Visit note: a commercial-kitchen fitter that supplies canteens and quick-service restaurants

They want a floor-standing induction stir-fry station that they can set into their own cooking lines: two automatic rotating drums and one place for a hand wok. Trained wok cooks are scarce, so one person must run all three. They expect to take 300 a year.

Heating is 5 kW for each drum and 15 kW for the wok. The supply is 380 V three-phase with neutral and earth, 25 kW. Each drum must carry 5 kg of food and turn at up to 50 rpm, in steps. The wok also takes 5 kg. No drum may pass 250 °C.

The cook empties a drum with one hand, even in a power cut, into a half-size gastronorm pan (325 × 265 × 100 mm) standing on the worktop. Whatever the cook grips to do so must stand a 200 N pull. Drums come out for washing, and nobody may have to open an electrical space for that.

The place in the line is 1,800 mm wide, and the neighbouring benches are 820 mm high. Depth is at most 1,050 mm including connections. Nothing may rise above 1,700 mm in any position, so that the canopy filters can still be lifted out. The target mass is 144 kg, because two fitters move it on a hand truck.

There must be a tap, G1/2 at 4 bar, and a drain to a 40 mm pipe. The worktop is rinsed several times a day, among steam and hot oil. The cupboard below is for the cooks' stores, 20 kg, with nothing live inside it.

Each of the three workplaces needs an emergency stop within reach. Nothing may restart by itself after a stop or a power cut. The station has to pass IEC 60335-2-36.

They resell it at a fixed price, so our works cost should stay near 4,500 US dollars. At 300 a year they will not pay for much tooling.

# The design

**Three workplaces in 1,800 mm**

Width is the tightest limit. Inside its raised borders the worktop has 1,693 mm. A drum head with its bearings and handle takes 514 mm and the wok's mound takes 536 mm, so two heads and a wok use 1,564 mm. A motor beside each drum, driving by belt, would add about 90 mm per head and bring the total to 1,744 mm, which does not fit. The motor therefore sits in line behind the drum, and the head grows in depth, where there is room.

**Emptying into a pan**

The whole head tips about a horizontal axis between two brackets. A single bracket would save width. But head and drum come to about 27 kg, and their weight would act some 0.23 m out, putting 61 N m sideways into one foot only 62 mm wide.

The axis lies 450 mm back and 1,120 mm up. With the mouth 52° down, the drum's lower lip is 134 mm above the worktop, 34 mm over the pan's rim. The bracket feet stand 350 mm apart, so the 325 mm pan fits between them. As the head swings, its rear comes within 12 mm of the backsplash. The motor cover tapers for this reason: at full height its rear corner would reach the backsplash.

**A lever instead of a second motor**

Power tilt needs two more geared drives with brakes and guards. The cost aim and the wish to empty without power both rule it out. The cook presses a ball at the lever's end, which pushes a 6 mm pin out of a notch in a fixed disc. Five notches, 30° apart, run from 68° up to 52° down.

A 200 N pull at the ball, 309 mm out, gives 62 N m. At the pin's 23 mm radius that is 2,690 N, or 95 MPa in shear. Disc and pin are hardened 420 stainless. The 16 × 3 mm lever tube sees 200 × 278 / 341 = 163 MPa where it leaves its boss, against about 205 MPa yield for 304. Two 4 mm spring pins carry the torque from the disc to the bracket, so the cover's screws only clamp.

**Turning and carrying the drum**

If all 5 kg hung level with the axis at the mouth's radius, the torque would be 49 N × 0.1625 m = 8.0 N m. The 24 V, 60 W gearmotor gives 9 N m rated and 11.5 N m peak at 50 rpm. At 9 N m that is 47 W.

The spindle could carry the drum alone, but its two bearings are only 20 mm apart and the drum would have to be bolted on. Instead the drum's hub sits loose on the spindle's nose, driven by a cross pin, and a ring behind the rim runs on two PTFE rollers. Loaded, the drum and its spindle weigh about 14.4 kg, so a roller carries at most 141 / (2 cos 34°) = 85 N. The rollers' flanges keep the tipped drum in. With their two bolts out, it draws out through the mouth.

**Heat through a closed wall**

The drum is one 3 mm wall of magnetic 430 stainless, spun and coated, which the coil heats directly. Water and oil will get past the rim, so a closed well stands between drum and coil. A metal well would take up the coil's heat itself. The well is moulded in PPS-GF40, 3 mm thick and 7 mm from the drum, with a weep pipe at its lowest point. It is the one piece that justifies a mould: it is doubly curved, with bosses and a sight tube, and 600 are needed a year.

The coil wraps the drum's bottom corner, where the food lies. Twenty ferrite bars keep its field out of the hood. An infrared probe looks through the sight tube at the drum and cuts the heat short of 250 °C. A tilt switch cuts it when the mouth points down.

**The wok place and the wet worktop**

The 432 mm wok rests loose on the upper of two welded hoops, 6 mm above a glass-ceramic bowl with a dished coil below. A spun mound lifts the opening 48 mm above the worktop, clear of the rinse water. The drain sits in a 14 mm sump. The tap's shank runs out through the rear cover, so no joint under mains pressure lies inside the cabinet.

**Cabinet, mass and tooling**

At 300 a year, laser-cut and folded sheet needs no press tools. The frame is welded 304 tube of 1.2 mm wall. Skins that carry little are 0.6 mm, and the screwed rear covers are aluminium; both choices serve the mass target. Four folded bearers of 1.5 mm carry the brackets beneath the worktop.

**Current, stops and moving cables**

The wok draws 23 A on each phase and each drum 23 A on one, so two phases carry 46 A. The main breaker is 63 A. The wok's generator stands in a walled bay, and the switchgear in a closed box on the bay's front. Another wall closes the duct behind the fascia. The heads' mains cores are double-insulated and run from there inside the bearers, under the worktop. Left open, both runs would bring mains leads into the cupboard. A steel hood, welded to the duct's wall, therefore covers the leads between switch box and duct, and a steel trough, screwed to the bearer and earthed through it, closes each head's run from below.

A latching stop bar runs under the fascia at each workplace. Any of them, or a power cut, drops a relay that stays out until the start button is pressed.

Five cables enter each head through its hollow left trunnion. An open coil inside the head takes up the tilt by bending.

**Assembly and service**

The frame is welded first, then the worktop, borders and backsplash. Each head is built on the bench: spindle, motor, well and coil go on the bulkhead, which slides in from behind. The brackets then go on from the sides. The wok's generator and the wired switch box go into the cabinet first, the box's leads up through the hood; then each head drops onto its eight studs, a trough is screwed on under its cores, and the fascia and rear covers follow. For service, a tray with the drum's generator and fans drops out after four screws. The wok's generator and coil come out through the right door.

**Check against the brief**

- Heating 5 + 5 + 15 kW on 380 V: met.
- One person for all three: the drums turn by themselves and the controls for heat and speed sit on one fascia; whether one cook keeps up is to be tried on the first sample.
- 50 rpm in steps: met, in five steps.
- 5 kg per drum: carried and turned. Whether 5 kg tosses well is to be tested; I expect about 2.5 kg to tumble freely.
- 5 kg in the wok: met; it holds about 9.9 litres, and the 49 N rests on the welded hoops.
- 250 °C limit: to be tested. A cut-out at 250 °C would let the drum overshoot, so it is set lower, by the overshoot measured on the first sample and the probe's error.
- Gastronorm pan: met, with 34 mm under the lip.
- One-handed emptying: to be tested. I estimate 66 N at the ball with 2.5 kg at the top notch, and more with 5 kg. The lever must be held while the pin is out. If it slips from the hand, the ball springs back and the pin catches the head at the next notch, at most 30° on. That blow, about 66 × 0.309 × 0.52 = 11 J and more with 5 kg, is to be tested on pin and disc.
- 200 N pull: met on the grip in the tipping direction; a sideways pull is to be tested. On the ball alone, the 8 mm rod could see 200 × 51 / 50.3 = 203 MPa, which is at the yield of plain 304. Its thread under the button takes at least the same moment on a 6.5 mm core: 200 × 51 / 26.5 = 385 MPa. The rod is therefore cold-drawn 304 with at least 600 MPa yield; the pull on the ball is to be tested.
- Drum removal with no electrical space opened: met, but it takes a hexagon key.
- Safe hold of the drum after washing: missed. The two roller bolts' thread lock has to be renewed each time, or a loose bolt could drop a hot drum. A wedge-locking washer would bear on the bearing's inner ring, which is too hard to bite and can turn. A reusable mechanical lock for bolt and axle has to be worked out; the model doesn't have it.
- Width: met, 1,794 mm, which leaves 3 mm on each side; a full 1,800 mm would leave no gap. The borders give up the 6 mm, so the worktop keeps its 1,693 mm. The welded width is to be measured on the first sample.
- Bench height 820 mm: met.
- Depth: met, 918 mm from the controls to the end of the tap's shank, which leaves 132 mm for the hose.
- Height: met, 1,490 mm at the highest point of the swing.
- Mass 144 kg: missed. I estimate 167 kg. Question to the buyer: may the heads travel separately, leaving about 167 − 2 × 27 = 113 kg on the truck? The fitters would then have to plug in each head's cables behind the fascia, screw on the trough under its cores and seal its feet on site.
- Tap and drain connections: met in size, G1/2 and 40 mm. Whether the tap stays tight at 4 bar is to be tested.
- Stores of 20 kg: 44 MPa in a cross rail, against about 205 MPa yield. The sag of floor and door track is to be tested.
- Nothing live in the cupboard: met. Generator, switchgear and plugs are closed off. The leads from switch box and bay to the duct run under the hood, and the heads' double-insulated mains cores between bearer and trough. Hood and troughs are earthed steel, leave no gap over 3 mm and add about 1.5 kg.
- A stop at each workplace, no self-restart: met.
- IEC 60335-2-36, and tightness against the daily rinsing, steam and hot oil: to be tested.
- Works cost: not costed; it has to be added up against the 4,500 dollars before release. Hand tilt, folded sheet and a single moulded piece serve it.

Two more weak spots need measuring on the first sample. The well may reach about 190 °C under the coil, and its gasket loses squeeze as the head's face bends. The wok's bare steel handles get hot and need a cloth, as is usual with two-handled woks.

The lock for the roller bolts, the costing and the buyer's answer on the mass hold up the release.

design.py (build123d, millimetres) builds the pieces and their assembly, and ends with product, the parts list, where each made piece names the folder of its shop programs. Its other words: bodies: what moves as one, the first standing still; joins: how the copies of a body hold; joints: a tree, each at 0 in the pose drawn; stops: copies that meet at the end of a range; couples: gears, screws, belts and cables; followers: pushed along until they touch; springs: their two ends; cables: drawn only; order: each copy with the way it comes from, and how far; show: about six seconds of the product at work; carries: the load of its use; yearly: how many are made in a year; spec: the ratings, loads, sizes and flows of such a product; drives: what moves each axis; tools: tool points with their payload. Part 1 of 5:

FILE: design.py
"""Twin-drum induction stir-fry station with a hand wok: 5 + 5 + 15 kW on 380 V."""

from math import atan2, cos, degrees, radians, sin, sqrt, tan

from build123d import *


# ---- Cabinet: x from the middle, y back from the worktop's front edge, z up from the floor
WIDTH, DEPTH, TOP_Z, SKIRT_Z, PAN_Z = 1794, 850, 820, 756, 800
PAN_LEFT, PAN_RIGHT, PAN_FRONT, PAN_BACK = -815, 878, 49, 790
SPLASH_Y, SPLASH_TOP, SPLASH_LIP = 800, 1350, 22
TOP_T, PANEL_T, BEND_R, TOP_R = 1.0, 0.8, 1.0, 2.0
SKIN_T, COVER_T = 0.6, 1.0  # stainless skins that carry little, and screwed aluminium covers
EDGE_BREAK = 0.2  # brushed off the cut edges of large sheet that a hand meets
RELIEF = 0.5  # a notch runs on this far past its fold
LEG_H, LEG_D, LEG_WALL, LEG_X, LEG_YS, LEG_PLATE_T = 100, 42, 1.2, 838, (58, 820), 3
FOOT_D, FOOT_H, LEG_END_Z = 32, 30, 36
TUBE, DEEP_TUBE, TUBE_WALL, TUBE_R = 25, 40, 1.2, 2
FRAME_X, FRAME_FRONT, FRAME_BACK = 894, 52, 848
FRAME_TOP, FLOOR_Z, SHELF_Z = PAN_Z - TOP_T, LEG_H + TUBE, LEG_H + TUBE + PANEL_T
POST_X, RAIL_YS = FRAME_X - TUBE / 2, (FRAME_FRONT + TUBE / 2, FRAME_BACK - TUBE / 2)
MID_Y = (FRAME_FRONT + FRAME_BACK) / 2
LONG_RAIL, CROSS_RAIL = 2 * (FRAME_X - TUBE), FRAME_BACK - FRAME_FRONT - 2 * TUBE
MIDDLE_X = -250
FLOOR_RAIL_XS = (-POST_X, MIDDLE_X, 380, POST_X)
BEARER_W, BEARER_H, BEARER_T, BEARER_X = 76, 30, 1.5, 204
CLIP_REACH, CLIP_RISE, CLIP_YS = 10, 9, (220, 340)  # a cable's place inside a bearer's flange
CORE_COVER_YS, CORE_COVER_Z, CORE_COVER_SCREWS = (78, 500), 726, [(100, 786), (480, 786)]  # the trough under each head's mains cores
TRACK_Y, TRACK_L, TRACK_W, TRACK_H = 3, 2 * (FRAME_X - BEND_R), 24.5, 23
TOP_TRACK_H = 34  # deep enough to lift the doors out
JAMB_X, JAMB_BACK, OPENING_TOP, FASCIA_BOTTOM = 863, 35, 545, 620
DOOR_W, DOOR_T, DOOR_H, PULL_W, PULL_RIM, GLIDE_H = 867, 19, 449, 30, 13, 3
DOOR_Z = LEG_H + PANEL_T + GLIDE_H + DOOR_H / 2
DOOR_TRAVEL, DOOR_STOP_L = 790, 14  # leaves each pull clear of the other door
GLIDE_XS = (PULL_RIM + PULL_W + 50, DOOR_W - 50)
BACK_Y, BACK_ZS, BACK_FLANGE = FRAME_BACK + SKIN_T, (127, 753), 48
BACK_SCREW_XS, BACK_SCREW_ZS = (-860, 860, 358), (170, 442, 714)
BACK_SCREWS = [(x, z) for x in BACK_SCREW_XS for z in BACK_SCREW_ZS]
COVER_Y, SPLASH_COVER_T = DEPTH - 1, 0.8
COVER_SCREWS = [(x, z) for x in (-885, 885) for z in (860, 1260)] + [(x, SPLASH_TOP - 12) for x in (-500, 0, 500)]
FASCIA_SCREWS = [(x, -11) for x in (-840, -280, 280, 840)]
SCREW_HOLE, FAN_SCREW_HOLE = 5, 5.4  # M4 screws and 5 mm fan screws
CLINCH_HOLE, STANDOFF_D = 5.4, 7.1  # M4 self-clinching nut and standoff
STOP_XS, STOP_L, STOP_LEAN, STOP_STROKE = (-560, 0, 560), 520, 40, 4  # a stop bar under the fascia at each workplace
STOP_LEAD_Y, STOP_LEAD_D, STOP_LEAD_H = -9, 12, 8  # each bar's M12 nipple
START_AT, START_L = (876, -13), 14  # the start button, under the fascia's right end

# ---- Wiring duct behind the fascia, and wok bay behind the right door
DUCT_Y, DUCT_Z, DUCT_LOW, DUCT_HIGH, DUCT_TOP = FRAME_FRONT + TUBE, OPENING_TOP + TOP_TRACK_H, 594, 738, 765
PLUG_X, PLUG_Z, PLUG_L, PLUG_D, PLUG_SCREWS = -110, 606, 70, 28, 44  # each head's mains plug, x from the head's middle
BAY_X, BAY_Y, BAY_FLANGE, SLIDER_WAY = 372, 160, 26, (470, 650)
HATCH_Y, HATCH_Z, HATCH_L, HATCH_H, HATCH_LAP = 500, 440, 580, 540, 20
HATCH_SCREWS = [(HATCH_Y + i * (HATCH_L + HATCH_LAP) / 2, HATCH_Z + j * HATCH_H / 2) for i in (-1, 1) for j in (-1, 0, 1)]
INTAKE_Y, INTAKE_L, OUTLET_Z, OUTLET_H, VENT_W, VENT_PITCH, VENTS = 290, 160, 60, 90, 8, 14, 25  # the outlet's z is from the generator's feet
DUCT_SEAL = ((374, 114), (350, 90), 8)  # outside, inside and free thickness
LEAD_HOOD, LEAD_HOOD_LIP = ((452, 830), (533, 668)), 30  # from left to right and from low to high, clear of the bushes on the switch box

# ---- Fascia: x along it, y up its slope from the top fold, z out of its face
FASCIA_T, FASCIA_SLOPE, FASCIA_FOLD, FASCIA_LIP = 1.0, 12, 754, 12
FASCIA_NOSE = TOP_T - (FASCIA_FOLD - FASCIA_BOTTOM) * tan(radians(FASCIA_SLOPE))
FASCIA_STAY_XS, FASCIA_STAY_T = (-600, -200, 200, 600), 2
ZONE_XS, KNOB_SPREAD, SWITCH_OFFSET, KNOB_Y, READOUT_Y = (-593, 2), 195, -122, -77, -74
KNOB_XS = [x + s * KNOB_SPREAD for x in ZONE_XS for s in (-1, 1)]
KNOB_D, KNOB_SKIRT, KNOB_H, KNOB_OFF, KNOB_STEP, KNOB_STEPS, KNOB_SCREW_Z = 44, 53, 29, 198, 36, 5, 16
KNOB_RECESS, KNOB_BORE, POINTER_X = (22, 6), (6.1, 18), 15  # diameter and depth
TICK_R, TICK_L, TICK_W, TICK_DEPTH = 33, 6, 0.6, 0.3
TICK_FLANK, BAR_TICK_FLANK = 40, 55  # an engraved line is a vee
READOUT_W, READOUT_H = 50, 21
TRAY_W, TRAY_H, TRAY_DEPTH, BOARD_GAP = 116, 66, 24, 8
BOARD_W, BOARD_H, BOARD_T, BOARD_HOLES = 100, 60, 1.6, (90, 50)
PLUGS = {"supply": (-28, -22), "motor": (-5, -22), "generator": (24, -22), "speed": (-29, 22), "readout": (-10, 22), "run": (10, 22), "heat": (29, 22)}
BAR_X, BAR_Y, BAR_L, BAR_H, BAR_T, BAR_WALL, BAR_R, BAR_Z = 598, -89.5, 204, 25, 15, 1, 2.5, 16.5
BAR_END, TONGUE, BAR_SCREW_Y, BAR_LEAD_Y, BAR_LEAD_Z = 8, 6, -5, 6, 14
BAR_LEAD_D, BAR_LEAD_HOLE, BAR_LEAD_BEND = 1.8, 4.5, (-BAR_END / 2 - 1, BAR_LEAD_Z + 1)
SLIDER_W, SLIDER_H, SLIDER_ZS, SLIDER_STEP, SLIDER_STEPS = 24, 34, (0.8, 28), 20, 9
SLIDER_OFF, DETENT_Y, MAGNET_Y = (SLIDER_W - BAR_L) / 2, -6, 4
SLIDER_GRIP, SLIDER_GRIP_ZS = (3, 0.8), (13, 21)  # width and depth
SLIDER_WALL, MAGNET_HOLE = 8, 5.9
STRIP_L, STRIP_W, STRIP_Z, STRIP_SLOT = 199.5, 21, 19, 4

# ---- Wok zone, faucet and drain
WOK_X, WOK_Y, WOK_R, WOK_SPHERE, WOK_T = 580, 372, 216, 250, 1.2
MOUND_R, MOUND_H, MOUND_HOLE, MOUND_T, WELL_D = 268, 48, 304, 1.0, 330
HOOP_R, HOOP_D = 178, 20
WOK_CENTRE = PAN_Z + MOUND_H + 1.5 * HOOP_D + sqrt((WOK_SPHERE + HOOP_D / 2) ** 2 - HOOP_R**2)
HANDLE_D, HANDLE_W, HANDLE_L, HANDLE_BEND, HANDLE_ANGLE = 8, 90, 82, 22, 55
BOWL_SPHERE, BOWL_T, WOK_COIL_R = 256, 5, 130
COIL_TRAY, COIL_TRAY_T, COIL_POSTS, COIL_POST_H, COIL_FEET = 290, 2, 260, 25, 150
COIL_LEAD_XS, COIL_LEAD_Y = (-25, 0, 25), 85
COIL_TRAY_Z = PAN_Z - COIL_POST_H
FAUCET_X, FAUCET_Z, FAUCET_HOLE, RISER_Y, SPOUT_REACH = 558, 1169, 21.5, 735, 215
SHANK_L = 70  # G1/2, out through the rear cover
STIFFENER_W, STIFFENER_H, STIFFENER_T = 50, 22, 3
WINDOW_X, WINDOW_Z, WINDOW_W, WINDOW_H, WINDOW_STUDS = 727, 1170, 130, 96, (100, 60)
DRAIN_X, DRAIN_Y, SUMP_R, SUMP_H = -552, 705, 66, 14
WASTE_HOLE, WASTE_H, WASTE_TAIL, PIPE_D, PIPE_HOLE, PIPE_END_Z = 90, 70, 47.8, 40, 60, 70  # 3 1/2 inch basket waste with a G1 1/2 tail
WINDOW_LEAD_Y = 816
BIG_X, BIG_Y, BIG_W, BIG_D, BIG_H, BIG_FEET, BIG_ENTRY_Y = 630, 682, 400, 300, 170, (430, 260), -168  # wok generator

# ---- Switch box: x from its middle, y and z from its lower rear edge
BOX_X, BOX_Y, BOX_Z, BOX_W, BOX_H, BOX_D, BOX_LIP, DIN_Z = 620, BAY_Y, 280, 480, 250, 61, 18, 120
FUSE_X, MAIN_X, CONTACTOR_X, WOK_BREAKER_X, BREAKER_XS, RELAY_X, SUPPLY_XS = -228, -187, -123, -68, (-22, 15, 43), 62, (114, 192)
BOX_WAYS, WAY_Y, WOK_WAY, EARTHS = (*BREAKER_XS[:2], RELAY_X, *SUPPLY_XS), -30, (-85, 205), ((-120, 27), (-38, 200))
CORD_AT, CORD_D, CORD_HOLE, GLAND_D = (MAIN_X, 34), 25, 32, 40  # H07RN-F 5G10 in an M40 gland
BOX_SCREWS = [(x, z) for x in (-228, 228) for z in (30, BOX_H - 30)]
BOX_VENT_X, BOX_VENT_L, BOX_VENT_SPREAD, BOX_VENTS = 110, 50, 150, 14
MODULE_H, POLE = 88, 18  # DIN 43880
LID_SCREWS = [(x, z) for x in (-200, 200) for z in (11, BOX_H - 11)]
DIN_SCREW_XS = (-150, 150)

# ---- Heads: x from the head's middle, z along the drum toward its mouth, y square to both; origin on the tilt axis
HEAD_XS, PIVOT_Y, PIVOT_Z, ELEVATION = (-552, 58), 450, 1120, 38
HALF, SHELL_T, SIDE_T, SHELL_R = 204, 1.2, 1.5, 1.5
FACE_Z, REAR_Z, LEDGE_Y, FOLD_Y, CHIN_Y, CHIN_Z, BELLY_SLOPE = 140, -133, 127, -92, -157, 116, 5
TAIL_Y = CHIN_Y - (CHIN_Z - REAR_Z) * tan(radians(BELLY_SLOPE))
SHELL_LINE = [(TAIL_Y, REAR_Z), (CHIN_Y, CHIN_Z), (FOLD_Y, FACE_Z), (LEDGE_Y, FACE_Z)]
AXIS_Y, MOUTH_R, HOOD_R, HOOD_SCREW_X, HOOD_SCREW_ZS = 130, 173, 181, 193, (-95, 60)
INNER = HALF - SIDE_T
BULKHEAD_T, BULKHEAD_FLANGE, SIDE_SCREW_Z, SIDE_SCREW_YS = 3, 24, -118, (95, 45, -50, -145)
BULKHEAD_Z, HOUSING_TOP = REAR_Z + BULKHEAD_T, REAR_Z + 2
STAY_Y, STAY_X, STAY_Z, STAY_W, STAY_SCREW_Z = 102, 183, 123, 20, 94
SLOTS_AT, SLOT_L, SLOT_W = ((-70, -20), (60, -20)), 70, 7
BAFFLE_L, BAFFLE_W, BAFFLE_H, BAFFLE_FOOT = 100, 22, 8, 9
FAN, FAN_H, FAN_HOLES, FAN_X, FAN_Y, FAN_MOUTH, GUARD_GAP, GUARD_EYE = 120, 25, 105, 70, 76, 114, 8, 1.8
BELLY_LIP, BELLY_L, BELLY_FLANGE, BELLY_SCREW_Z, BELLY_SCREW_YS = 10, 249, (222, 34), 22, (20, 180)  # the flange's end and height
SMALL_Y, SMALL_Z, SMALL_FEET = 100, 35, (336, 120)  # drum generator
SOCKET_Y, SOCKET_Z = 91, 38  # the generator's keyed sockets, each on the side away from its lead, which so has slack to drop the tray
SOCKETS = {"coil": (-120, -104, -88), "sensor": -66, "fans": (-40, 40), "tilt": 62, "control": 82, "mains": (104, 112, 120)}
RIM_Z, RIM_R, THROAT_R, DRUM_R, DRUM_DEPTH, DRUM_T, DRUM_CORNER = 192, 186, 162.5, 150, 300, 3, 80
BASE_Z, CONE_ZS = RIM_Z - DRUM_DEPTH, (100, 150)
RIM_BREAK = 0.5  # both edges of the rim, for the hand and the coat
TRACK_Z, TRACK_WIDE, TRACK_THICK, TRACK_PLAY = 161.5, 5, 15, 2
ROLLER_D, ROLLER_W, ROLLER_Z, ROLLER_ANGLE = 61, 20, 154, 34
TREAD_D, TREAD_END = 47, TRACK_Z + TRACK_WIDE / 2 + TRACK_PLAY
ROLLER_R = THROAT_R + DRUM_T + TRACK_THICK + TREAD_D / 2
ROLLER_AT = [(s * ROLLER_R * sin(radians(ROLLER_ANGLE)), AXIS_Y - ROLLER_R * cos(radians(ROLLER_ANGLE))) for s in (-1, 1)]
ROLLER_HOLE, ROLLER_PLATE_D, ROLLER_PLATE_T = 8.4, 44, 3
ROLLER_BEARING_Z, ROLLER_GROOVE = 160, (29.4, 1.3)  # DIN 472 groove
STIRRER_D, STIRRER_ANGLE, STIRRER_ZS, STIRRER_RISE, STIRRER_BEND = 10, 163, (-18, 90), 42, 30
DRUM_HUB_D, DRUM_HUB_L, DRUM_HUB_BORE, DRUM_HUB_FLANGE, DRUM_PILOT = 46, 21, 25, 60, 8
DRIVE_PIN_Z, DRIVE_PIN_L, DRIVE_SLOT, NOSE_LAND = -122, 45, (6.3, 11), 7  # the slot's width and depth
SPINDLE_ZS, COLLAR_ZS, BEARING_ZS, SPACER_L = (-176.5, -112), (-140, -129), (-152, -172), 8
SEAL_LEAD_IN = (1.5, 0.5)  # length and depth of the cone that opens the seal's lip
BORE_GROOVE, SHAFT_GROOVE = (49.5, 1.85), (23.9, 1.3)  # DIN 472 and DIN 471, diameter and width
SOCKET_D, SOCKET_L, SOCKET_KEY, NOSE_BORE, BLIND_M5 = 12, 28, (4, 7.8), 17, 13
MOTOR_Z, MOTOR_BOLTS, MOTOR_PILOT, HOUSING_BOLTS, HOUSING_PILOT = -181, 104, 52, 60, 46  # 90 mm gearmotor frame
COWL_X, COWL_Z, COWL_FRONT, COWL_REAR, COWL_SCREWS = 95, -286, 72, 48, (212, 100)
TILT_SWITCH_AT, LEAD_WAY, HEAD_EARTH, LOOP_STUD = (-78, 0), (-82, 71), (-108, -60), (-20, -97)
LOOP_CLAMP = (10.5, 17)  # the loop's place from its stud, off the wall and forward
POT_T, POT_GAP, POT_NECK, POT_LIP_Z, POT_FLANGE_R, POT_DRAFT = 3, 7, 38, 144, 179, 1  # the closed well round the drum
POT_FILLET = POT_T / 2  # the well's inside corners
GASKET_T, GASKET_GAP, GASKET_CROWN = 7, 4.3, 1.1  # free, squeezed, and what the face flattens off its crown
POT_FLANGE_Z = FACE_Z - SHELL_T - GASKET_GAP
POT_SCREWS, POT_BOSS, POT_PILOT, POT_PILOT_L = (148, (60, 120, 240, 300)), 9, (3.75, 3.5), 11.5  # the pilots' mouth and end, for 4.2 tapping screws in a glass-filled plastic
SENSOR_R, SENSOR_Z, SENSOR_BOSS, WEEP_R, WEEP_D, WEEP_BORE, WEEP_Z = 140, -113, 18, 143, 14, 9, -140
SIGHT_BORE, SIGHT_THREAD = 10.6, 15  # the sight tube's bore as cored at its cool end, and the depth of the sensor's thread there
SENSOR_L, SENSOR_GLAND_D, SENSOR_LEAD_X, SENSOR_LEAD_Z = 16, 5, 9, -12  # the sensor's body and side outlet, from its seat
COIL_FROM_R, COIL_TO_Z, COIL_T, COIL_LEAD_ANGLES = 105, 25, 6, (-32, -36, -40)
FERRITE_FROM_R, FERRITE_TO_Z, FERRITE_T, FERRITE_ARC, FERRITES = 109, 50, 5, 3, 20
HOOD_VENT_R, HOOD_VENT_L, HOOD_VENT_ARC, HOOD_VENTS = 150, 46, 125, 26  # slots in the bulkhead, under the hood

# ---- Tilt axis: z outward along it from the head's middle
FLANGE_D, FLANGE_T, FLANGE_BOLTS, TRUNNION_D, TRUNNION_PILOT = 72, 4, 54, 25, 30
HUB_D, HUB_Z, PLATE_Z, PLATE_T, HUB_BOLTS, HUB_PILOT, CABLE_SLOT = 80, 212, 232, 5, 62, 44, 30
PLATE_OUT = PLATE_Z + PLATE_T
HUB_L, HUB_END = PLATE_Z - HUB_Z, PLATE_OUT - HUB_Z - 1
STAND_L, STAND_W, STAND_BOLT_XS, STAND_BOLT_Y = 150, 62, (189, 219), 63
STAND_Z = PAN_Z + PLATE_T
RIB_Y, RIB_T, RIB_TOE, RIB_KNEE, RIB_TIP, RIB_H = 35, 3, 44, (21, 25), 9, 285
BUSH_X, BUSH_D = 221, 18
CAP_D, CAP_T, CAP_BOLTS = 64, 6, 54
INDEX_T, INDEX_R, PIN_R, PIN_D, PIN_L, PIN_HOLE, LOCK_STROKE = 6, 20, 23, 6, 24, 5.97, 7
NOTCHES, OVERRUN = (-30, 0, 30, 60, 90), 2  # the stops lie past the end notches, so that the pin always drops in
TILT_RANGE = (NOTCHES[0] - OVERRUN, NOTCHES[-1] + OVERRUN)
COVER_BORE, COVER_L, COVER_BOLTS, COVER_ANGLES = 64, 25, 72, (70, 260, 345)
DISC_PIN_D, DISC_PIN_L, DISC_PIN_WALL, DISC_PIN_ANGLES, COVER_PIN_HOLE = 4, 16, 0.8, (82, 295), (4.1, 6)  # ISO 8752 pins key disc and cover to the bracket
BOSS_D, BOSS_W, BOSS_SQUARE, LEVER_X, LEVER_ELEVATION = 62, 19, 16, 253, 44
LEVER_D, LEVER_WALL, LEVER_ZS, ROD_D, ROD_ZS, ROD_THREAD = 16, 3, (27, 258), 8, (18, 309), 24
LEVER_WELD, WELD_RELIEF = 3, 8  # the fillet round the lever's foot, and the run of the 45 degree cuts that clear it in the lock cover
STOP_FROM_R = BOSS_D / 2 + LEVER_WELD
GRIP_ZS, BUTTON_ZS, BALL_D, BALL_Z = (130, 244), (252, 297), 27, 309
SPRING_D, SPRING_WIRE, SPRING_L, SPRING_FREE = 14.4, 1.2, 30, 40

HUB_BORE, HUB_SLOT_DEPTH, HUB_THREAD, TRUNNION_BORE, DRIVE_SQUARE = 35, 11, 10, 20, BOSS_SQUARE - 0.05
PIVOT_CLIP_Z, TRUNNION_END = HUB_Z + 7, HUB_Z + 10  # the left trunnion's DIN 471 groove and its end
LOCK_BUSH_BORE, LOCK_BUSH_D, LOCK_BUSH_L = 22, 25, 15  # ISO 3547 bush beside the index disc
LOOM_X, LOOM_D, GRIP_YS = 227.5, 4.8, (-36, -24)  # the head's cables in the hub's slot
COVER_ROOM, COVER_RECESS, SCREW_THREAD = BOSS_W + 1.5, (26, 4.5), 11

ON_BASE = (Align.CENTER, Align.CENTER, Align.MIN)
HANGING = (Align.CENTER, Align.CENTER, Align.MAX)
PITCH = {3: 0.5, 4: 0.7, 5: 0.8, 6: 1.0, 8: 1.25, 16: 2.0}
CORE = {3: 2.5, 4: 3.3, 5: 4.2, 6: 5.0, 8: 6.8, 16: 14.0}


# ---- Sketches and hole shapes

def edges_through(points, closed):
    """Lines through (x, y) or (x, y, size): a positive size rounds the corner, a negative one chamfers it."""
    spots, count, ends = [Vector(*p[:2]) for p in points], len(points), []
    for i, point in enumerate(points):
        size = point[2] if len(point) > 2 else 0
        if not size:
            ends.append((spots[i], None, spots[i]))
            continue
        back, on = (spots[i - 1] - spots[i]).normalized(), (spots[(i + 1) % count] - spots[i]).normalized()
        half = radians(back.get_angle(on)) / 2
        reach = size / tan(half) if size > 0 else -size
        crown = spots[i] + (back + on).normalized() * (size / sin(half) - size) if size > 0 else None
        ends.append((spots[i] + back * reach, crown, spots[i] + on * reach))
    edges = []
    for i, (start, crown, end) in enumerate(ends):
        if (end - start).length > 1e-6:
            edges.append(Edge.make_line(start, end) if crown is None else Edge.make_three_point_arc(start, crown, end))
        following = ends[(i + 1) % count][0]
        if (closed or i < count - 1) and (following - end).length > 1e-6:
            edges.append(Edge.make_line(end, following))
    return edges


def outline(points, plane=Plane.XY):
    """A face within the corners given, which looks along the plane's normal."""
    area = sum(a[0] * b[1] - b[0] * a[1] for a, b in zip(points, [*points[1:], points[0]]))
    return plane * Face(Wire(edges_through(points if area > 0 else points[::-1], True)))


def beside(points, gap):
    """The line that runs at a gap to the left of the one given."""
    spots = [Vector(*p[:2]) for p in points]
    lefts = [Vector(a.Y - b.Y, b.X - a.X).normalized() for a, b in zip(spots, spots[1:])]
    moved = [p + (a + b) * (gap / (1 + a.dot(b))) for p, a, b in zip(spots, [lefts[0], *lefts], [*lefts, lefts[-1]])]
    return [(p.X, p.Y) for p in moved]


def sheet_sides(points, thickness, radius):
    """Both faces of a folded sheet, with the metal to the left of the line; a third number is that fold's own inner radius."""
    near, far = [p[:2] for p in points], beside(points, thickness)
    for i in range(1, len(points) - 1):
        a, b, c = (Vector(*p[:2]) for p in points[i - 1:i + 2])
        inner, left = points[i][2] if len(points[i]) > 2 else radius, (b - a).cross(c - b).Z > 0
        near[i], far[i] = (*near[i], inner + thickness * left), (*far[i], inner + thickness * (not left))
    return near, far


def folded(points, thickness, radius, plane=Plane.XY):
    """The section of a folded sheet."""
    near, far = sheet_sides(points, thickness, radius)
    return outline(near + far[::-1], plane)


def break_edges(sheet, size):
    """Chamfers the cut edges on both skins of the sheet being built; round holes lie under screws and bushes, and are left."""
    if not size:
        return
    owners, skins, cut = {}, list(sheet.faces().sort_by(SortBy.AREA)[-2:]), []
    for face in sheet.faces():
        for edge in face.edges():
            owners.setdefault(edge, []).append(face)
    for face in skins:
        for edge in face.edges():
            other = next((f for f in owners[edge] if f != face), face)
            if face.normal_at(edge @ 0.5).dot(other.normal_at(edge @ 0.5)) < 0.9:
                cut.append(edge)
            elif other not in skins:
                skins.append(other)
    chamfer([edge for edge in cut if not edge.is_closed], size)


def half_section(points):
    """Half the section of a round piece, as (radius, z)."""
    return outline(points, Plane.XZ)


def drilled(d, depth):
    """A blind hole down from z = 0, with the drill's point."""
    return Solid.revolve(half_section([(0, 0), (d / 2, 0), (d / 2, -depth), (0, -depth - 0.3 * d)]), 360, Axis.Z)


def tapped(d, depth):
    """A blind tapped hole down from z = 0; the drill goes three pitches further."""
    r, floor = CORE[d] / 2, depth + 3 * PITCH[d]
    return Solid.revolve(half_section([(0, 0), (d / 2, 0), (d / 2, -depth), (r, -depth), (r, -floor), (0, -floor - 0.6 * r)]), 360, Axis.Z)


def sunk(d, head, depth):
    """A hole down from z = 0 with a 90 degree countersink."""
    return Solid.revolve(half_section([(0, 0), (head / 2, 0), (d / 2, (d - head) / 2), (d / 2, -depth), (0, -depth)]), 360, Axis.Z)


def facing(point, way):
    """A place whose z points along way."""
    return Location(Plane(origin=point, z_dir=way))


def polar(radius, angle):
    return radius * cos(radians(angle)), radius * sin(radians(angle))


def circle_of(diameter, angles=(45, 135, 225, 315)):
    return [polar(diameter / 2, angle) for angle in angles]


def corners_of(width, height):
    return [(i * width / 2, j * height / 2) for i in (-1, 1) for j in (-1, 1)]


def outward(side):
    """A frame on the tilt axis whose z points away from the head's middle."""
    return Location(Plane(origin=(0, 0, 0), x_dir=(0, side, 0), z_dir=(side, 0, 0)))


SIDES = (-1, 1)
FASCIA = Pos(0, TOP_T, FASCIA_FOLD) * Rot(90 - FASCIA_SLOPE, 0, 0)
BELLY = Pos(0, CHIN_Y, CHIN_Z) * Rot(-90 - BELLY_SLOPE, 0, 0)
STANDS = [Pos(x, PIVOT_Y, PIVOT_Z) for x in HEAD_XS]
HEADS = [stand * Rot(90 - ELEVATION, 0, 0) for stand in STANDS]
SPINS = [head * Pos(0, AXIS_Y, 0) for head in HEADS]
LEVERS = [stand * Pos(LEVER_X, 0, 0) * Rot(90 - LEVER_ELEVATION, 0, 0) for stand in STANDS]
STAND_BOLTS = [(x + s * u, PIVOT_Y + j * STAND_BOLT_Y) for x in HEAD_XS for s in SIDES for u in STAND_BOLT_XS for j in SIDES]
BELLY_HOLES = [tuple((BELLY * Pos(0, y, BELLY_SCREW_Z)).position)[1:] for y in BELLY_SCREW_YS]
SIDE_HOLES = [(y, SIDE_SCREW_Z) for y in SIDE_SCREW_YS] + [(STAY_Y, STAY_SCREW_Z)] + BELLY_HOLES
NOTCH_ANGLES = [180 - LEVER_ELEVATION + a for a in NOTCHES]
STOP_ANGLES = [180 - LEVER_ELEVATION + a for a in TILT_RANGE]
CAP_ANGLES, LEVER_SIDE_BOLTS = (90, 210, 330), [a + LEVER_ELEVATION - ELEVATION for a in range(45, 360, 90)]


# ---- Frame and legs

def make_tube(length, height=TUBE):
    """A length of rectangular tube along x."""
    with BuildPart() as tube:
        with BuildSketch(Plane.YZ):
            RectangleRounded(TUBE, height, TUBE_R)
            RectangleRounded(TUBE - 2 * TUBE_WALL, height - 2 * TUBE_WALL, TUBE_R - TUBE_WALL, mode=Mode.SUBTRACT)
        extrude(amount=length / 2, both=True)
    return tube.part


def make_post():
    return make_tube(FRAME_TOP - LEG_H)


def make_middle_post():
    return make_tube(FRAME_TOP - DEEP_TUBE - SHELF_Z)


def make_floor_rail():
    return make_tube(LONG_RAIL)


def make_top_rail():
    return make_tube(LONG_RAIL, DEEP_TUBE)


def make_cross_rail():
    return make_tube(CROSS_RAIL)


def make_bearer():
    """The channel under each bracket's foot."""
    w = BEARER_W / 2
    with BuildPart() as bearer:
        extrude(folded([(w, -BEARER_H), (w, 0), (-w, 0), (-w, -BEARER_H)], BEARER_T, SHELL_R, Plane.XZ), CROSS_RAIL / 2, both=True)
        with Locations(*[(x - BEARER_X, j * STAND_BOLT_Y) for x in STAND_BOLT_XS for j in SIDES]):
            Hole(3)  # M6 clinch studs
        with Locations((BUSH_X - BEARER_X, 0)):
            Hole(BUSH_D / 2)
        with BuildSketch(Plane.YZ):  # for the core cover's screws
            with Locations(*[(PIVOT_Y - y, z - FRAME_TOP) for y, z in CORE_COVER_SCREWS]):
                Circle(SCREW_HOLE / 2)
        extrude(amount=BEARER_W, both=True, mode=Mode.SUBTRACT)
    return bearer.part


def make_leg_plate():
    with BuildPart() as plate:
        with BuildSketch():
            RectangleRounded(2 * (FRAME_X - LEG_X), 56, 4)
            Circle(9, mode=Mode.SUBTRACT)
        extrude(amount=LEG_PLATE_T)
    return plate.part


def make_leg():
    with BuildPart() as leg:
        with BuildSketch():
            Circle(LEG_D / 2)
            Circle(LEG_D / 2 - LEG_WALL, mode=Mode.SUBTRACT)
        extrude(amount=LEG_H - LEG_PLATE_T - LEG_END_Z - 3)
    return leg.part


def make_leg_nut():
    """Closes the leg, and takes the foot's M16 stem."""
    plug = LEG_D / 2 - LEG_WALL - 0.2
    with BuildPart() as nut:
        revolve(half_section([(8, 0), (LEG_D / 2, 0, -1), (LEG_D / 2, 3), (plug, 3), (plug, 7, -0.5), (13, 7), (13, 16, -1), (8, 16)]), Axis.Z)
    return nut.part


# ---- Panels and doors

def make_floor(edge=EDGE_BREAK):
    with BuildPart() as floor:
        with BuildSketch():
            with Locations((0, MID_Y)):
                Rectangle(2 * FRAME_X - 1, FRAME_BACK - FRAME_FRONT - 1)
            with Locations(*[(s * POST_X, y) for s in SIDES for y in RAIL_YS]):
                Rectangle(TUBE + 1, TUBE + 1, mode=Mode.SUBTRACT)
            with Locations(*[(BIG_X + x, BIG_Y + y) for x, y in corners_of(*BIG_FEET)]):
                Circle(SCREW_HOLE / 2, mode=Mode.SUBTRACT)
            with Locations((DRAIN_X, DRAIN_Y)):
                Circle(PIPE_HOLE / 2, mode=Mode.SUBTRACT)
            with Locations((BIG_X, INTAKE_Y)):  # the bay's air inlet
                with GridLocations(VENT_PITCH, 0, VENTS, 1):
                    SlotOverall(INTAKE_L, VENT_W, rotation=90, mode=Mode.SUBTRACT)
        extrude(amount=PANEL_T)
        break_edges(floor, edge)
    return floor.part


def make_door_track(edge=EDGE_BREAK):
    w = TRACK_W / 2
    with BuildPart() as track:
        extrude(folded([(-w, TRACK_H), (-w, 0), (w, 0), (w, TRACK_H)], PANEL_T, SHELL_R, Plane.YZ), TRACK_L / 2, both=True)
        with Locations((0, w)):  # drain slots through the rear fold
            with GridLocations(350, 0, 4, 1):
                Box(12, 8, 8, mode=Mode.SUBTRACT)
        break_edges(track, edge)
    return track.part


def make_top_track(edge=EDGE_BREAK):
    w = TRACK_W / 2
    with BuildPart() as track:
        extrude(folded([(-w, TOP_TRACK_H), (-w, 0), (w, 0), (w, TOP_TRACK_H)], SKIN_T, SHELL_R, Plane.YZ), TRACK_L / 2, both=True)
        with Locations((0, w)):  # vent slots through the rear fold
            with GridLocations(350, 0, 4, 1):
                Box(12, 8, 8, mode=Mode.SUBTRACT)
        break_edges(track, edge)
    return track.part


def make_door_stop():
    """Spot welded between a top track's walls; the door meets x = 0"""
    w = TRACK_W / 2 - SKIN_T
    with BuildPart() as stop:
        extrude(folded([(DOOR_STOP_L, w), (0, w), (0, -w), (DOOR_STOP_L, -w)], PANEL_T, BEND_R), TOP_TRACK_H - 3)
    return stop.part


def make_header(edge=EDGE_BREAK):
    """The strip over the doors; its flange carries the fascia."""
    shelf = FASCIA_BOTTOM + FASCIA_T + SKIN_T
    with BuildPart() as header:
        extrude(folded([(TRACK_Y, OPENING_TOP), (TRACK_Y, shelf), (-22, shelf)], SKIN_T, BEND_R, Plane.YZ), JAMB_X - 1, both=True)
        with Locations(*FASCIA_SCREWS):
            Hole(SCREW_HOLE / 2, WIDTH)
        with Locations(*[(x, STOP_LEAD_Y + 9.5, shelf) for x in STOP_XS]):  # notches for the stop bars' nuts
            Box(2 * STOP_LEAD_D, 30, 4, align=(Align.CENTER, Align.MAX, Align.CENTER), mode=Mode.SUBTRACT)
        break_edges(header, edge)
    return header.part


def make_side_panel_right(edge=EDGE_BREAK):
    out, front, fold = FRAME_X + SKIN_T, TRACK_Y - SKIN_T, BEND_R + SKIN_T + RELIEF
    line = [(JAMB_X, JAMB_BACK), (JAMB_X, front), (out, front), (out, BACK_Y), (out - BACK_FLANGE, BACK_Y)]
    with BuildPart() as panel:
        extrude(folded(line, SKIN_T, BEND_R, Plane.XY.offset(LEG_H)), FRAME_TOP - LEG_H)
        for low, high in ((LEG_H, LEG_H + TRACK_H + 1), (OPENING_TOP - 1, FRAME_TOP)):  # the jamb stands between the tracks
            with Locations((JAMB_X, 0, low)):
                Box(2 * fold, 2 * FRAME_FRONT, high - low, align=ON_BASE, mode=Mode.SUBTRACT)
        with Locations(*[facing((x, BACK_Y, z), (0, 1, 0)) for x, z in BACK_SCREWS if x > FRAME_X - BACK_FLANGE]):
            Hole(SCREW_HOLE / 2, 2)
        break_edges(panel, edge)
    return panel.part


def make_side_panel_left(edge=EDGE_BREAK):
    with BuildPart() as panel:
        add(make_side_panel_right(edge))
        mirror(about=Plane.YZ, mode=Mode.REPLACE)
    return panel.part


def make_back_panel(edge=EDGE_BREAK):
    low, high = BACK_ZS
    skin, fold = BACK_Y + COVER_T, BEND_R + COVER_T + RELIEF
    with BuildPart() as panel:
        extrude(folded([(skin - 14, low), (skin, low), (skin, high), (skin - 14, high)], COVER_T, BEND_R, Plane.YZ), FRAME_X - BACK_FLANGE - 2, both=True)
        with Locations((0, BACK_Y + COVER_T / 2, (low + high) / 2)):
            Box(2 * FRAME_X - 8, COVER_T, high - low - 2 * fold)
        for z in BACK_ZS:  # the flanges pass the middle post
            with Locations((MIDDLE_X, skin, z)):
                Box(TUBE + 6, 30, 2 * fold, mode=Mode.SUBTRACT)
        with BuildSketch(Plane.XZ.offset(-BACK_Y)):
            with Locations(*BACK_SCREWS):
                Circle(SCREW_HOLE / 2)
            with Locations((BOX_X + CORD_AT[0], BOX_Z + CORD_AT[1])):
                Circle(CORD_HOLE / 2)
            with Locations((BIG_X, SHELF_Z + OUTLET_Z)):  # in line with the wok generator's air way
                with GridLocations(VENT_PITCH, 0, VENTS, 1):
                    SlotOverall(OUTLET_H, VENT_W, rotation=90)
        extrude(amount=2, both=True, mode=Mode.SUBTRACT)
        break_edges(panel, edge)
    return panel.part


def make_bay_wall():
    """Shuts the wok's generator, coil and leads off from the cupboard, and carries the switch box"""
    back, (high, low) = BACK_Y - SKIN_T, (BACK_ZS[1] - 2, BACK_ZS[0] + 2)
    line = [(BAY_X - BAY_FLANGE, back), (BAY_X, back), (BAY_X, BAY_Y), (FRAME_X, BAY_Y)]
    with BuildPart() as wall:
        extrude(folded(line, SKIN_T, BEND_R, Plane.XY.offset(SHELF_Z)), FRAME_TOP - SHELF_Z)
        for corner in ((FRAME_X - TUBE - 0.5, 0, FRAME_TOP - TUBE - 0.5), (0, FRAME_BACK - TUBE - 0.5, high), (0, FRAME_BACK - TUBE, low - DEPTH)):  # rails and the back panel's flanges
            with Locations(corner):
                Box(DEPTH, DEPTH, DEPTH, align=Align.MIN, mode=Mode.SUBTRACT)
        with BuildSketch(Plane.YZ.offset(BAY_X)):
            with Locations((HATCH_Y, HATCH_Z)):
                RectangleRounded(HATCH_L, HATCH_H, 20)
            with Locations(*HATCH_SCREWS):
                Circle(SCREW_HOLE / 2)
        extrude(amount=2, both=True, mode=Mode.SUBTRACT)
        with BuildSketch(Plane.XZ.offset(-BAY_Y)):
            with Locations((BOX_X, BOX_Z + BOX_H / 2 - 8)):  # the switch box closes this window
                RectangleRounded(BOX_W - 46, BOX_H - 24, 4)
            with Locations(*[(BOX_X + x, BOX_Z + z) for x, z in BOX_SCREWS]):
                Circle(SCREW_HOLE / 2)
            with Locations(SLIDER_WAY):
                Circle(BUSH_D / 2)
        extrude(amount=2, both=True, mode=Mode.SUBTRACT)
        with Locations(*[facing((BACK_SCREW_XS[2], BACK_Y, z), (0, 1, 0)) for z in BACK_SCREW_ZS]):
            Hole(SCREW_HOLE / 2, 2)
    return wall.part


def make_bay_hatch():
    # Generator and coil come out through the right door
    with BuildPart() as hatch:
        with BuildSketch(Plane.YZ.offset(BAY_X)):
            with Locations((HATCH_Y, HATCH_Z)):
                RectangleRounded(HATCH_L + 2 * HATCH_LAP, HATCH_H + 2 * HATCH_LAP, 6)
            with Locations(*HATCH_SCREWS):
                Circle(SCREW_HOLE / 2, mode=Mode.SUBTRACT)
        extrude(amount=-COVER_T)
    return hatch.part


# Cables run inside the left bearer of each head, clipped to its outer flange.
LANE_XS, LANE_Z = [x - BEARER_X - (BEARER_W - BEARER_T) / 2 + CLIP_REACH for x in HEAD_XS], FRAME_TOP - BEARER_H + CLIP_RISE
DUCT_WAYS = [*[(BOX_X + x, DUCT_LOW) for x in BOX_WAYS], *[(x, DUCT_HIGH) for x in LANE_XS], SLIDER_WAY]
PLUG_HOLES = [(x + PLUG_X, PLUG_Z + PLUG_D / 2 + 6) for head in HEAD_XS for x in (head - PLUG_SCREWS / 2, head + PLUG_SCREWS / 2)]


def make_duct_wall():
    """Shuts the boards, switches and plugs behind the fascia off from the cupboard"""
    back = DUCT_Y + SKIN_T
    with BuildPart() as wall:
        extrude(folded([(FRAME_FRONT - 15, DUCT_Z), (back, DUCT_Z), (back, DUCT_TOP)], SKIN_T, BEND_R, Plane.YZ), LONG_RAIL / 2 - 0.5, both=True)
        with BuildSketch(Plane.XZ.offset(-DUCT_Y)):
            with Locations(*DUCT_WAYS):
                Circle(BUSH_D / 2)
            with Locations(*PLUG_HOLES):
                Circle(SCREW_HOLE / 2)
        extrude(amount=2, both=True, mode=Mode.SUBTRACT)
    return wall.part


def make_lead_hood():
    """Shuts the leads between switch box, bay and duct off from the cupboard; its lip reaches over the switch box"""
    (left, right), (low, high) = LEAD_HOOD
    front, back, fold = DUCT_Y + SKIN_T, BAY_Y - 0.5, BEND_R + SKIN_T
    with BuildPart() as hood:
        extrude(folded([(back, high), (front, high), (front, low), (front + LEAD_HOOD_LIP, low)], SKIN_T, BEND_R, Plane.YZ.offset(left + SKIN_T)), right - left - 2 * SKIN_T)
        for x in (left, right - SKIN_T):
            extrude(outline([(back, low), (back, high), (front, high, fold), (front, low, fold)], Plane.YZ.offset(x)), SKIN_T)
        with BuildSketch(Plane.XZ.offset(-DUCT_Y)):  # clear of the duct wall's bushes
            with Locations(*[(BOX_X + x, DUCT_LOW) for x in BOX_WAYS], SLIDER_WAY):
                Circle(BUSH_D / 2 + 1)
        extrude(amount=2, both=True, mode=Mode.SUBTRACT)
    return hood.part


def make_core_cover():
    """The trough that closes a left bearer from below, round the head's mains cores; x from the bearer's middle"""
    (start, end), low, fold = CORE_COVER_YS, CORE_COVER_Z, BEND_R + SKIN_T
    w, tongue = BEARER_W / 2 + SKIN_T, BEARER_W / 2 - BEARER_T - 2
    under, high = FRAME_TOP - BEARER_H - 0.5, FRAME_TOP - BEARER_T - 1
    with BuildPart() as cover:
        extrude(folded([(-w, FRAME_TOP - 5), (-w, low), (w, low), (w, FRAME_TOP - 5)], SKIN_T, BEND_R, Plane.XZ.offset(-end)), end - start)
        extrude(outline([(-w, low, fold), (w, low, fold), (w, under), (tongue, under), (tongue, high), (-tongue, high), (-tongue, under), (-w, under)], Plane.XZ.offset(-end)), -SKIN_T)
        with BuildSketch(Plane.YZ):
            with Locations(*CORE_COVER_SCREWS):
                Circle(SCREW_HOLE / 2)
        extrude(amount=BEARER_W, both=True, mode=Mode.SUBTRACT)
        with Locations(*[(-w, y, FRAME_TOP - BEARER_H - 3) for y in CLIP_YS]):  # notches for the cable clips
            Box(8, 11, BEARER_H, align=ON_BASE, mode=Mode.SUBTRACT)
    return cover.part


def make_door():
    """x from the door's outer edge, y back from its face."""
    left, h, fold = PULL_RIM + PULL_W, DOOR_H / 2, BEND_R + SKIN_T
    with BuildPart() as door:
        extrude(folded([(left, DOOR_T), (left, 0), (DOOR_W, 0), (DOOR_W, DOOR_T)], SKIN_T, BEND_R), h - fold, both=True)
        extrude(folded([(DOOR_T, h), (0, h), (0, -h), (DOOR_T, -h)], SKIN_T, BEND_R, Plane.YZ.offset(left + fold)), DOOR_W - left - 2 * fold)
        with Locations(*[(x, DOOR_T / 2) for x in GLIDE_XS]):
            Hole(3)
    return door.part


def make_door_pull(edge=EDGE_BREAK):
    """The upright finger recess at the door's outer edge."""
    right = PULL_RIM + PULL_W
    line = [(0, 5.5), (0, 0), (PULL_RIM, 0), (PULL_RIM, DOOR_T - SKIN_T), (right - SKIN_T, DOOR_T - SKIN_T), (right - SKIN_T, 0)]
    with BuildPart() as pull:
        extrude(folded(line, SKIN_T, BEND_R), DOOR_H / 2, both=True)
        break_edges(pull, edge)
    return pull.part


# ---- Worktop and backsplash

BORDER_Y = PAN_FRONT - TOP_R - TOP_T - RELIEF


def make_worktop(edge=EDGE_BREAK):
    line = [(COVER_Y, TOP_Z), (PAN_BACK, TOP_Z), (PAN_BACK, PAN_Z), (PAN_FRONT, PAN_Z), (PAN_FRONT, TOP_Z), (0, TOP_Z), (0, SKIRT_Z)]
    with BuildPart() as top:
        extrude(folded(line, TOP_T, TOP_R, Plane.YZ), WIDTH / 2, both=True)
        for left, right in ((-WIDTH, PAN_LEFT), (PAN_RIGHT, WIDTH)):  # the side borders go here
            with Locations((left, BORDER_Y, 0)):
                Box(right - left, DEPTH, SPLASH_TOP, align=Align.MIN, mode=Mode.SUBTRACT)
        with BuildSketch(Plane.XY.offset(PAN_Z)):
            with Locations(*STAND_BOLTS):
                Circle(3.5)
            with Locations(*[(x - BUSH_X, PIVOT_Y) for x in HEAD_XS]):
                Circle(BUSH_D / 2 + 0.5)
            with Locations((DRAIN_X, DRAIN_Y)):
                Circle(SUMP_R + 2)
            with Locations((WOK_X, WOK_Y)):
                Circle(WELL_D / 2)
                with GridLocations(COIL_POSTS, COIL_POSTS, 2, 2):
                    Circle(STANDOFF_D / 2)
            with Locations((WINDOW_X, WINDOW_LEAD_Y)):
                Circle(BUSH_D / 2)
        extrude(amount=TOP_Z - PAN_Z, both=True, mode=Mode.SUBTRACT)
        break_edges(top, edge)
    return top.part


SUMP_LINE = [(WASTE_HOLE / 2, 0), (SUMP_R - 4, 0, 4), (SUMP_R, SUMP_H, 2), (SUMP_R + 12, SUMP_H)]


def make_drain_sump():
    """Welded under the pan, it sinks the waste below the pan's floor"""
    with BuildPart() as sump:
        revolve(folded(SUMP_LINE[::-1], PANEL_T, BEND_R, Plane.XZ), Axis.Z)
    return sump.part


def make_border(side, inner, edge):
    """The raised edge at one end of the worktop; its skirt runs on under the front border."""
    out, start, fold = side * WIDTH / 2, BORDER_Y, TOP_R + TOP_T
    line = [(out, SKIRT_Z), (out, TOP_Z), (inner, TOP_Z), (inner, PAN_Z - TOP_T)][::side]
    ear = [(TOP_T, SKIRT_Z), (start, SKIRT_Z), (start, TOP_Z - fold - 1), (start - 1.5, TOP_Z - fold - 1), (start - 1.5, TOP_Z - TOP_T), (TOP_T, TOP_Z - TOP_T, TOP_R)]
    with BuildPart() as border:
        extrude(folded(line, TOP_T, TOP_R, Plane.XZ.offset(-COVER_Y)), COVER_Y - start)
        extrude(outline(ear, Plane.YZ.offset(out)), -side * TOP_T)
        break_edges(border, edge)
    return border.part


def make_border_left(edge=EDGE_BREAK):
    return make_border(-1, PAN_LEFT, edge)


def make_border_right(edge=EDGE_BREAK):
    return make_border(1, PAN_RIGHT, edge)

def make_splash_cap(edge=EDGE_BREAK):
    """Closes the top of the backsplash; its rear lip takes the cover's screws."""
    lip, fold = WIDTH - 2 * SPLASH_LIP - 2, BEND_R + SKIN_T
    with BuildPart() as cap:
        with BuildSketch(Plane.XY.offset(SPLASH_TOP)):
            with Locations((0, (SPLASH_Y + COVER_Y) / 2)):
                RectangleRounded(WIDTH, COVER_Y - SPLASH_Y, fold)
        extrude(amount=-SKIN_T)
        with Locations((0, COVER_Y, SPLASH_TOP)):  # bend reliefs
            Box(lip + 2, 2 * fold + 2, 2 * fold, mode=Mode.SUBTRACT)
        extrude(folded([(COVER_Y, SPLASH_TOP - SPLASH_LIP), (COVER_Y, SPLASH_TOP), (COVER_Y - 5, SPLASH_TOP)], SKIN_T, BEND_R, Plane.YZ), lip / 2, both=True)
        with Locations(*[facing((x, COVER_Y, z), (0, 1, 0)) for x, z in COVER_SCREWS]):
            Hole(SCREW_HOLE / 2, 2)
        break_edges(cap, edge)
    return cap.part


def make_backsplash(edge=EDGE_BREAK):
    w = WIDTH / 2
    plan = [(SPLASH_LIP - w, COVER_Y), (-w, COVER_Y), (-w, SPLASH_Y), (w, SPLASH_Y), (w, COVER_Y), (w - SPLASH_LIP, COVER_Y)]
    with BuildPart() as splash:
        extrude(folded(plan, PANEL_T, BEND_R, Plane.XY.offset(TOP_Z)), SPLASH_TOP - TOP_Z - SKIN_T)
        with BuildSketch(Plane.XZ.offset(-SPLASH_Y)):
            with Locations((FAUCET_X, FAUCET_Z)):
                Circle(FAUCET_HOLE / 2)
            with Locations((WINDOW_X, WINDOW_Z)):
                RectangleRounded(86, 52, 4)
                with GridLocations(*WINDOW_STUDS, 2, 2):
                    Circle(2.5)
        extrude(amount=2, both=True, mode=Mode.SUBTRACT)
        with Locations(*[facing((x, COVER_Y, z), (0, 1, 0)) for x, z in COVER_SCREWS]):
            Hole(SCREW_HOLE / 2, 2)
        break_edges(splash, edge)
    return splash.part


def make_splash_cover(edge=EDGE_BREAK):
    with BuildPart() as cover:
        with BuildSketch(Plane.XZ.offset(-COVER_Y)):
            with Locations((0, (SKIRT_Z + SPLASH_TOP - 2) / 2)):
                RectangleRounded(WIDTH - 4, SPLASH_TOP - SKIRT_Z - 2, 2)
            with Locations(*COVER_SCREWS):
                Circle(SCREW_HOLE / 2, mode=Mode.SUBTRACT)
            with Locations((FAUCET_X, FAUCET_Z)):
                Circle(FAUCET_HOLE / 2 + 2, mode=Mode.SUBTRACT)
        extrude(amount=-SPLASH_COVER_T)
        break_edges(cover, edge)
    return cover.part


def make_faucet_stiffener():
    """A channel behind the faucet, from the worktop to the cap; z = 0 at the faucet."""
    w = STIFFENER_W / 2
    line = [(-w, STIFFENER_H), (-w, 0), (w, 0), (w, STIFFENER_H)]
    with BuildPart() as stiffener:
        extrude(folded(line, STIFFENER_T, STIFFENER_T, Plane.XY.offset(TOP_Z - FAUCET_Z)), SPLASH_TOP - SKIN_T - TOP_Z)
        with Locations(facing((0, 0, 0), (0, 1, 0))):
            Hole(FAUCET_HOLE / 2)
    return stiffener.part


# ---- Fascia and controls

FASCIA_LINE = [(TOP_T, FASCIA_FOLD + FASCIA_LIP), (TOP_T, FASCIA_FOLD), (FASCIA_NOSE, FASCIA_BOTTOM), (TOP_T, FASCIA_BOTTOM)]
TICKS = [Pos(x, KNOB_Y) * Rot(0, 0, KNOB_OFF - i * KNOB_STEP) * Pos(TICK_R, 0) for x in KNOB_XS for i in range(KNOB_STEPS + 1)]
BAR_ENDS = [Pos(BAR_X, BAR_Y) * Rot(0, 0, turn) * Pos(-BAR_L / 2, 0) for turn in (0, 180)]


def make_fascia(edge=EDGE_BREAK):
    with BuildPart() as fascia:
        extrude(folded(FASCIA_LINE, FASCIA_T, TOP_R, Plane.YZ), FRAME_X, both=True)
        with BuildSketch(Plane(FASCIA)):
            with Locations(*[(x, KNOB_Y) for x in KNOB_XS]):
                Circle(10.3 / 2)
            with Locations(*[(x + SWITCH_OFFSET, KNOB_Y) for x in ZONE_XS]):
                Circle(12.3 / 2)
            with Locations(*[(x, READOUT_Y) for x in ZONE_XS]):
                Rectangle(READOUT_W + 0.5, READOUT_H + 0.5)
            with Locations(*[end * Pos(-BAR_END / 2, BAR_SCREW_Y) for end in BAR_ENDS], BAR_ENDS[0] * Pos(-BAR_END / 2, BAR_LEAD_Y)):
                Circle(4.5 / 2)
        extrude(amount=-2 * FASCIA_T, mode=Mode.SUBTRACT)
        break_edges(fascia, edge)
        with BuildSketch(Plane(FASCIA)):
            with Locations(*TICKS):
                Rectangle(TICK_L, TICK_W)
        extrude(amount=-TICK_DEPTH, taper=TICK_FLANK, mode=Mode.SUBTRACT)
        with Locations(*[(x, y, FASCIA_BOTTOM) for x, y in FASCIA_SCREWS]):
            Hole(SCREW_HOLE / 2, 2)
        with Locations(*[(x, STOP_LEAD_Y, FASCIA_BOTTOM) for x in STOP_XS]):
            Hole(STOP_LEAD_D / 2 + 0.25, 2)
        with Locations((*START_AT, FASCIA_BOTTOM)):
            Hole(12.3 / 2, 2)
    return fascia.part


def make_fascia_end():
    _, _, nose, heel = beside(FASCIA_LINE, FASCIA_T)
    tip = heel[1] + (TOP_T - 1 - nose[0]) / tan(radians(FASCIA_SLOPE))
    with BuildPart() as end:
        extrude(outline([(TOP_T - 1, tip), (*nose, TOP_R), (TOP_T + 1, heel[1]), (TOP_T + 1, tip)], Plane.YZ), FASCIA_T)
    return end.part


def make_fascia_stay():
    """Stands out from the top rail, so that the fascia's lip is held between it and the worktop's skirt."""
    nose, low = TOP_T + FASCIA_T + 0.5, FRAME_TOP - DEEP_TUBE
    with BuildPart() as stay:
        extrude(outline([(nose, low - 3, -3), (FRAME_FRONT - 20, low), (FRAME_FRONT, low), (FRAME_FRONT, FRAME_TOP - 10), (nose, low + 15, 2)], Plane.YZ), FASCIA_STAY_T / 2, both=True)
    return stay.part


def make_board_tray():
    """Bridges the readout and carries the control board; z points into the cabinet."""
    w, h = TRAY_W / 2, TRAY_DEPTH - FASCIA_T
    with BuildPart() as tray:
        extrude(folded([(-w - 15, 0), (-w, 0), (-w, h), (w, h), (w, 0), (w + 15, 0)], FASCIA_T, BEND_R, Plane.XZ), TRAY_H / 2, both=True)
        with GridLocations(*BOARD_HOLES, 2, 2):
            Hole(4.2 / 2)
    return tray.part


def make_control_board():
    with BuildPart() as board:
        with BuildSketch():
            Rectangle(BOARD_W, BOARD_H)
            with GridLocations(*BOARD_HOLES, 2, 2):
                Circle(1.6, mode=Mode.SUBTRACT)
        extrude(amount=BOARD_T)
    return board.part


def make_knob():
    """The dimple on +x is the pointer."""
    r, skirt, recess, roof = KNOB_D / 2, KNOB_SKIRT / 2, KNOB_RECESS[0] / 2, KNOB_RECESS[1]
    with BuildPart() as knob:
        revolve(half_section([(0, KNOB_H), (0, roof), (recess, roof), (recess, 0, -0.5), (skirt, 0, -0.5), (skirt, 4), (r, 8), (r, KNOB_H, 3)]), Axis.Z)
        with Locations(Pos(0, 0, roof) * Rot(180, 0, 0)):
            add(drilled(*KNOB_BORE), mode=Mode.SUBTRACT)
        with Locations(facing((-r, 0, KNOB_SCREW_Z), (1, 0, 0))):  # M4
            Cylinder(2, r, align=ON_BASE, mode=Mode.SUBTRACT)
        with Locations((POINTER_X, 0, KNOB_H)):
            add(drilled(3, 0.5), mode=Mode.SUBTRACT)
    return knob.part


SLIDER_STOPS = [SLIDER_OFF + i * SLIDER_STEP for i in range(SLIDER_STEPS + 1)]


def make_slider_bar():
    """The scale of the wok's power switch, with a detent hole behind each step."""
    with BuildPart() as bar:
        with BuildSketch(Plane.YZ):
            RectangleRounded(BAR_H, BAR_T, BAR_R)
            RectangleRounded(BAR_H - 2 * BAR_WALL, BAR_T - 2 * BAR_WALL, BAR_R - BAR_WALL, mode=Mode.SUBTRACT)
        extrude(amount=BAR_L / 2, both=True)
        chamfer(bar.faces().filter_by(Axis.X).edges(), EDGE_BREAK)  # the saw's burr, inside and out
        with BuildSketch(Plane.XY.offset(BAR_T / 2)):
            with Locations(*[(x, 0) for x in SLIDER_STOPS[1:]]):
                SlotCenterToCenter(TICK_L, 1, rotation=90)
        extrude(amount=-TICK_DEPTH, taper=BAR_TICK_FLANK, mode=Mode.SUBTRACT)
        with Locations(*[(x, DETENT_Y, -BAR_T / 2) for x in SLIDER_STOPS]):
            Hole(1, 2)
    return bar.part
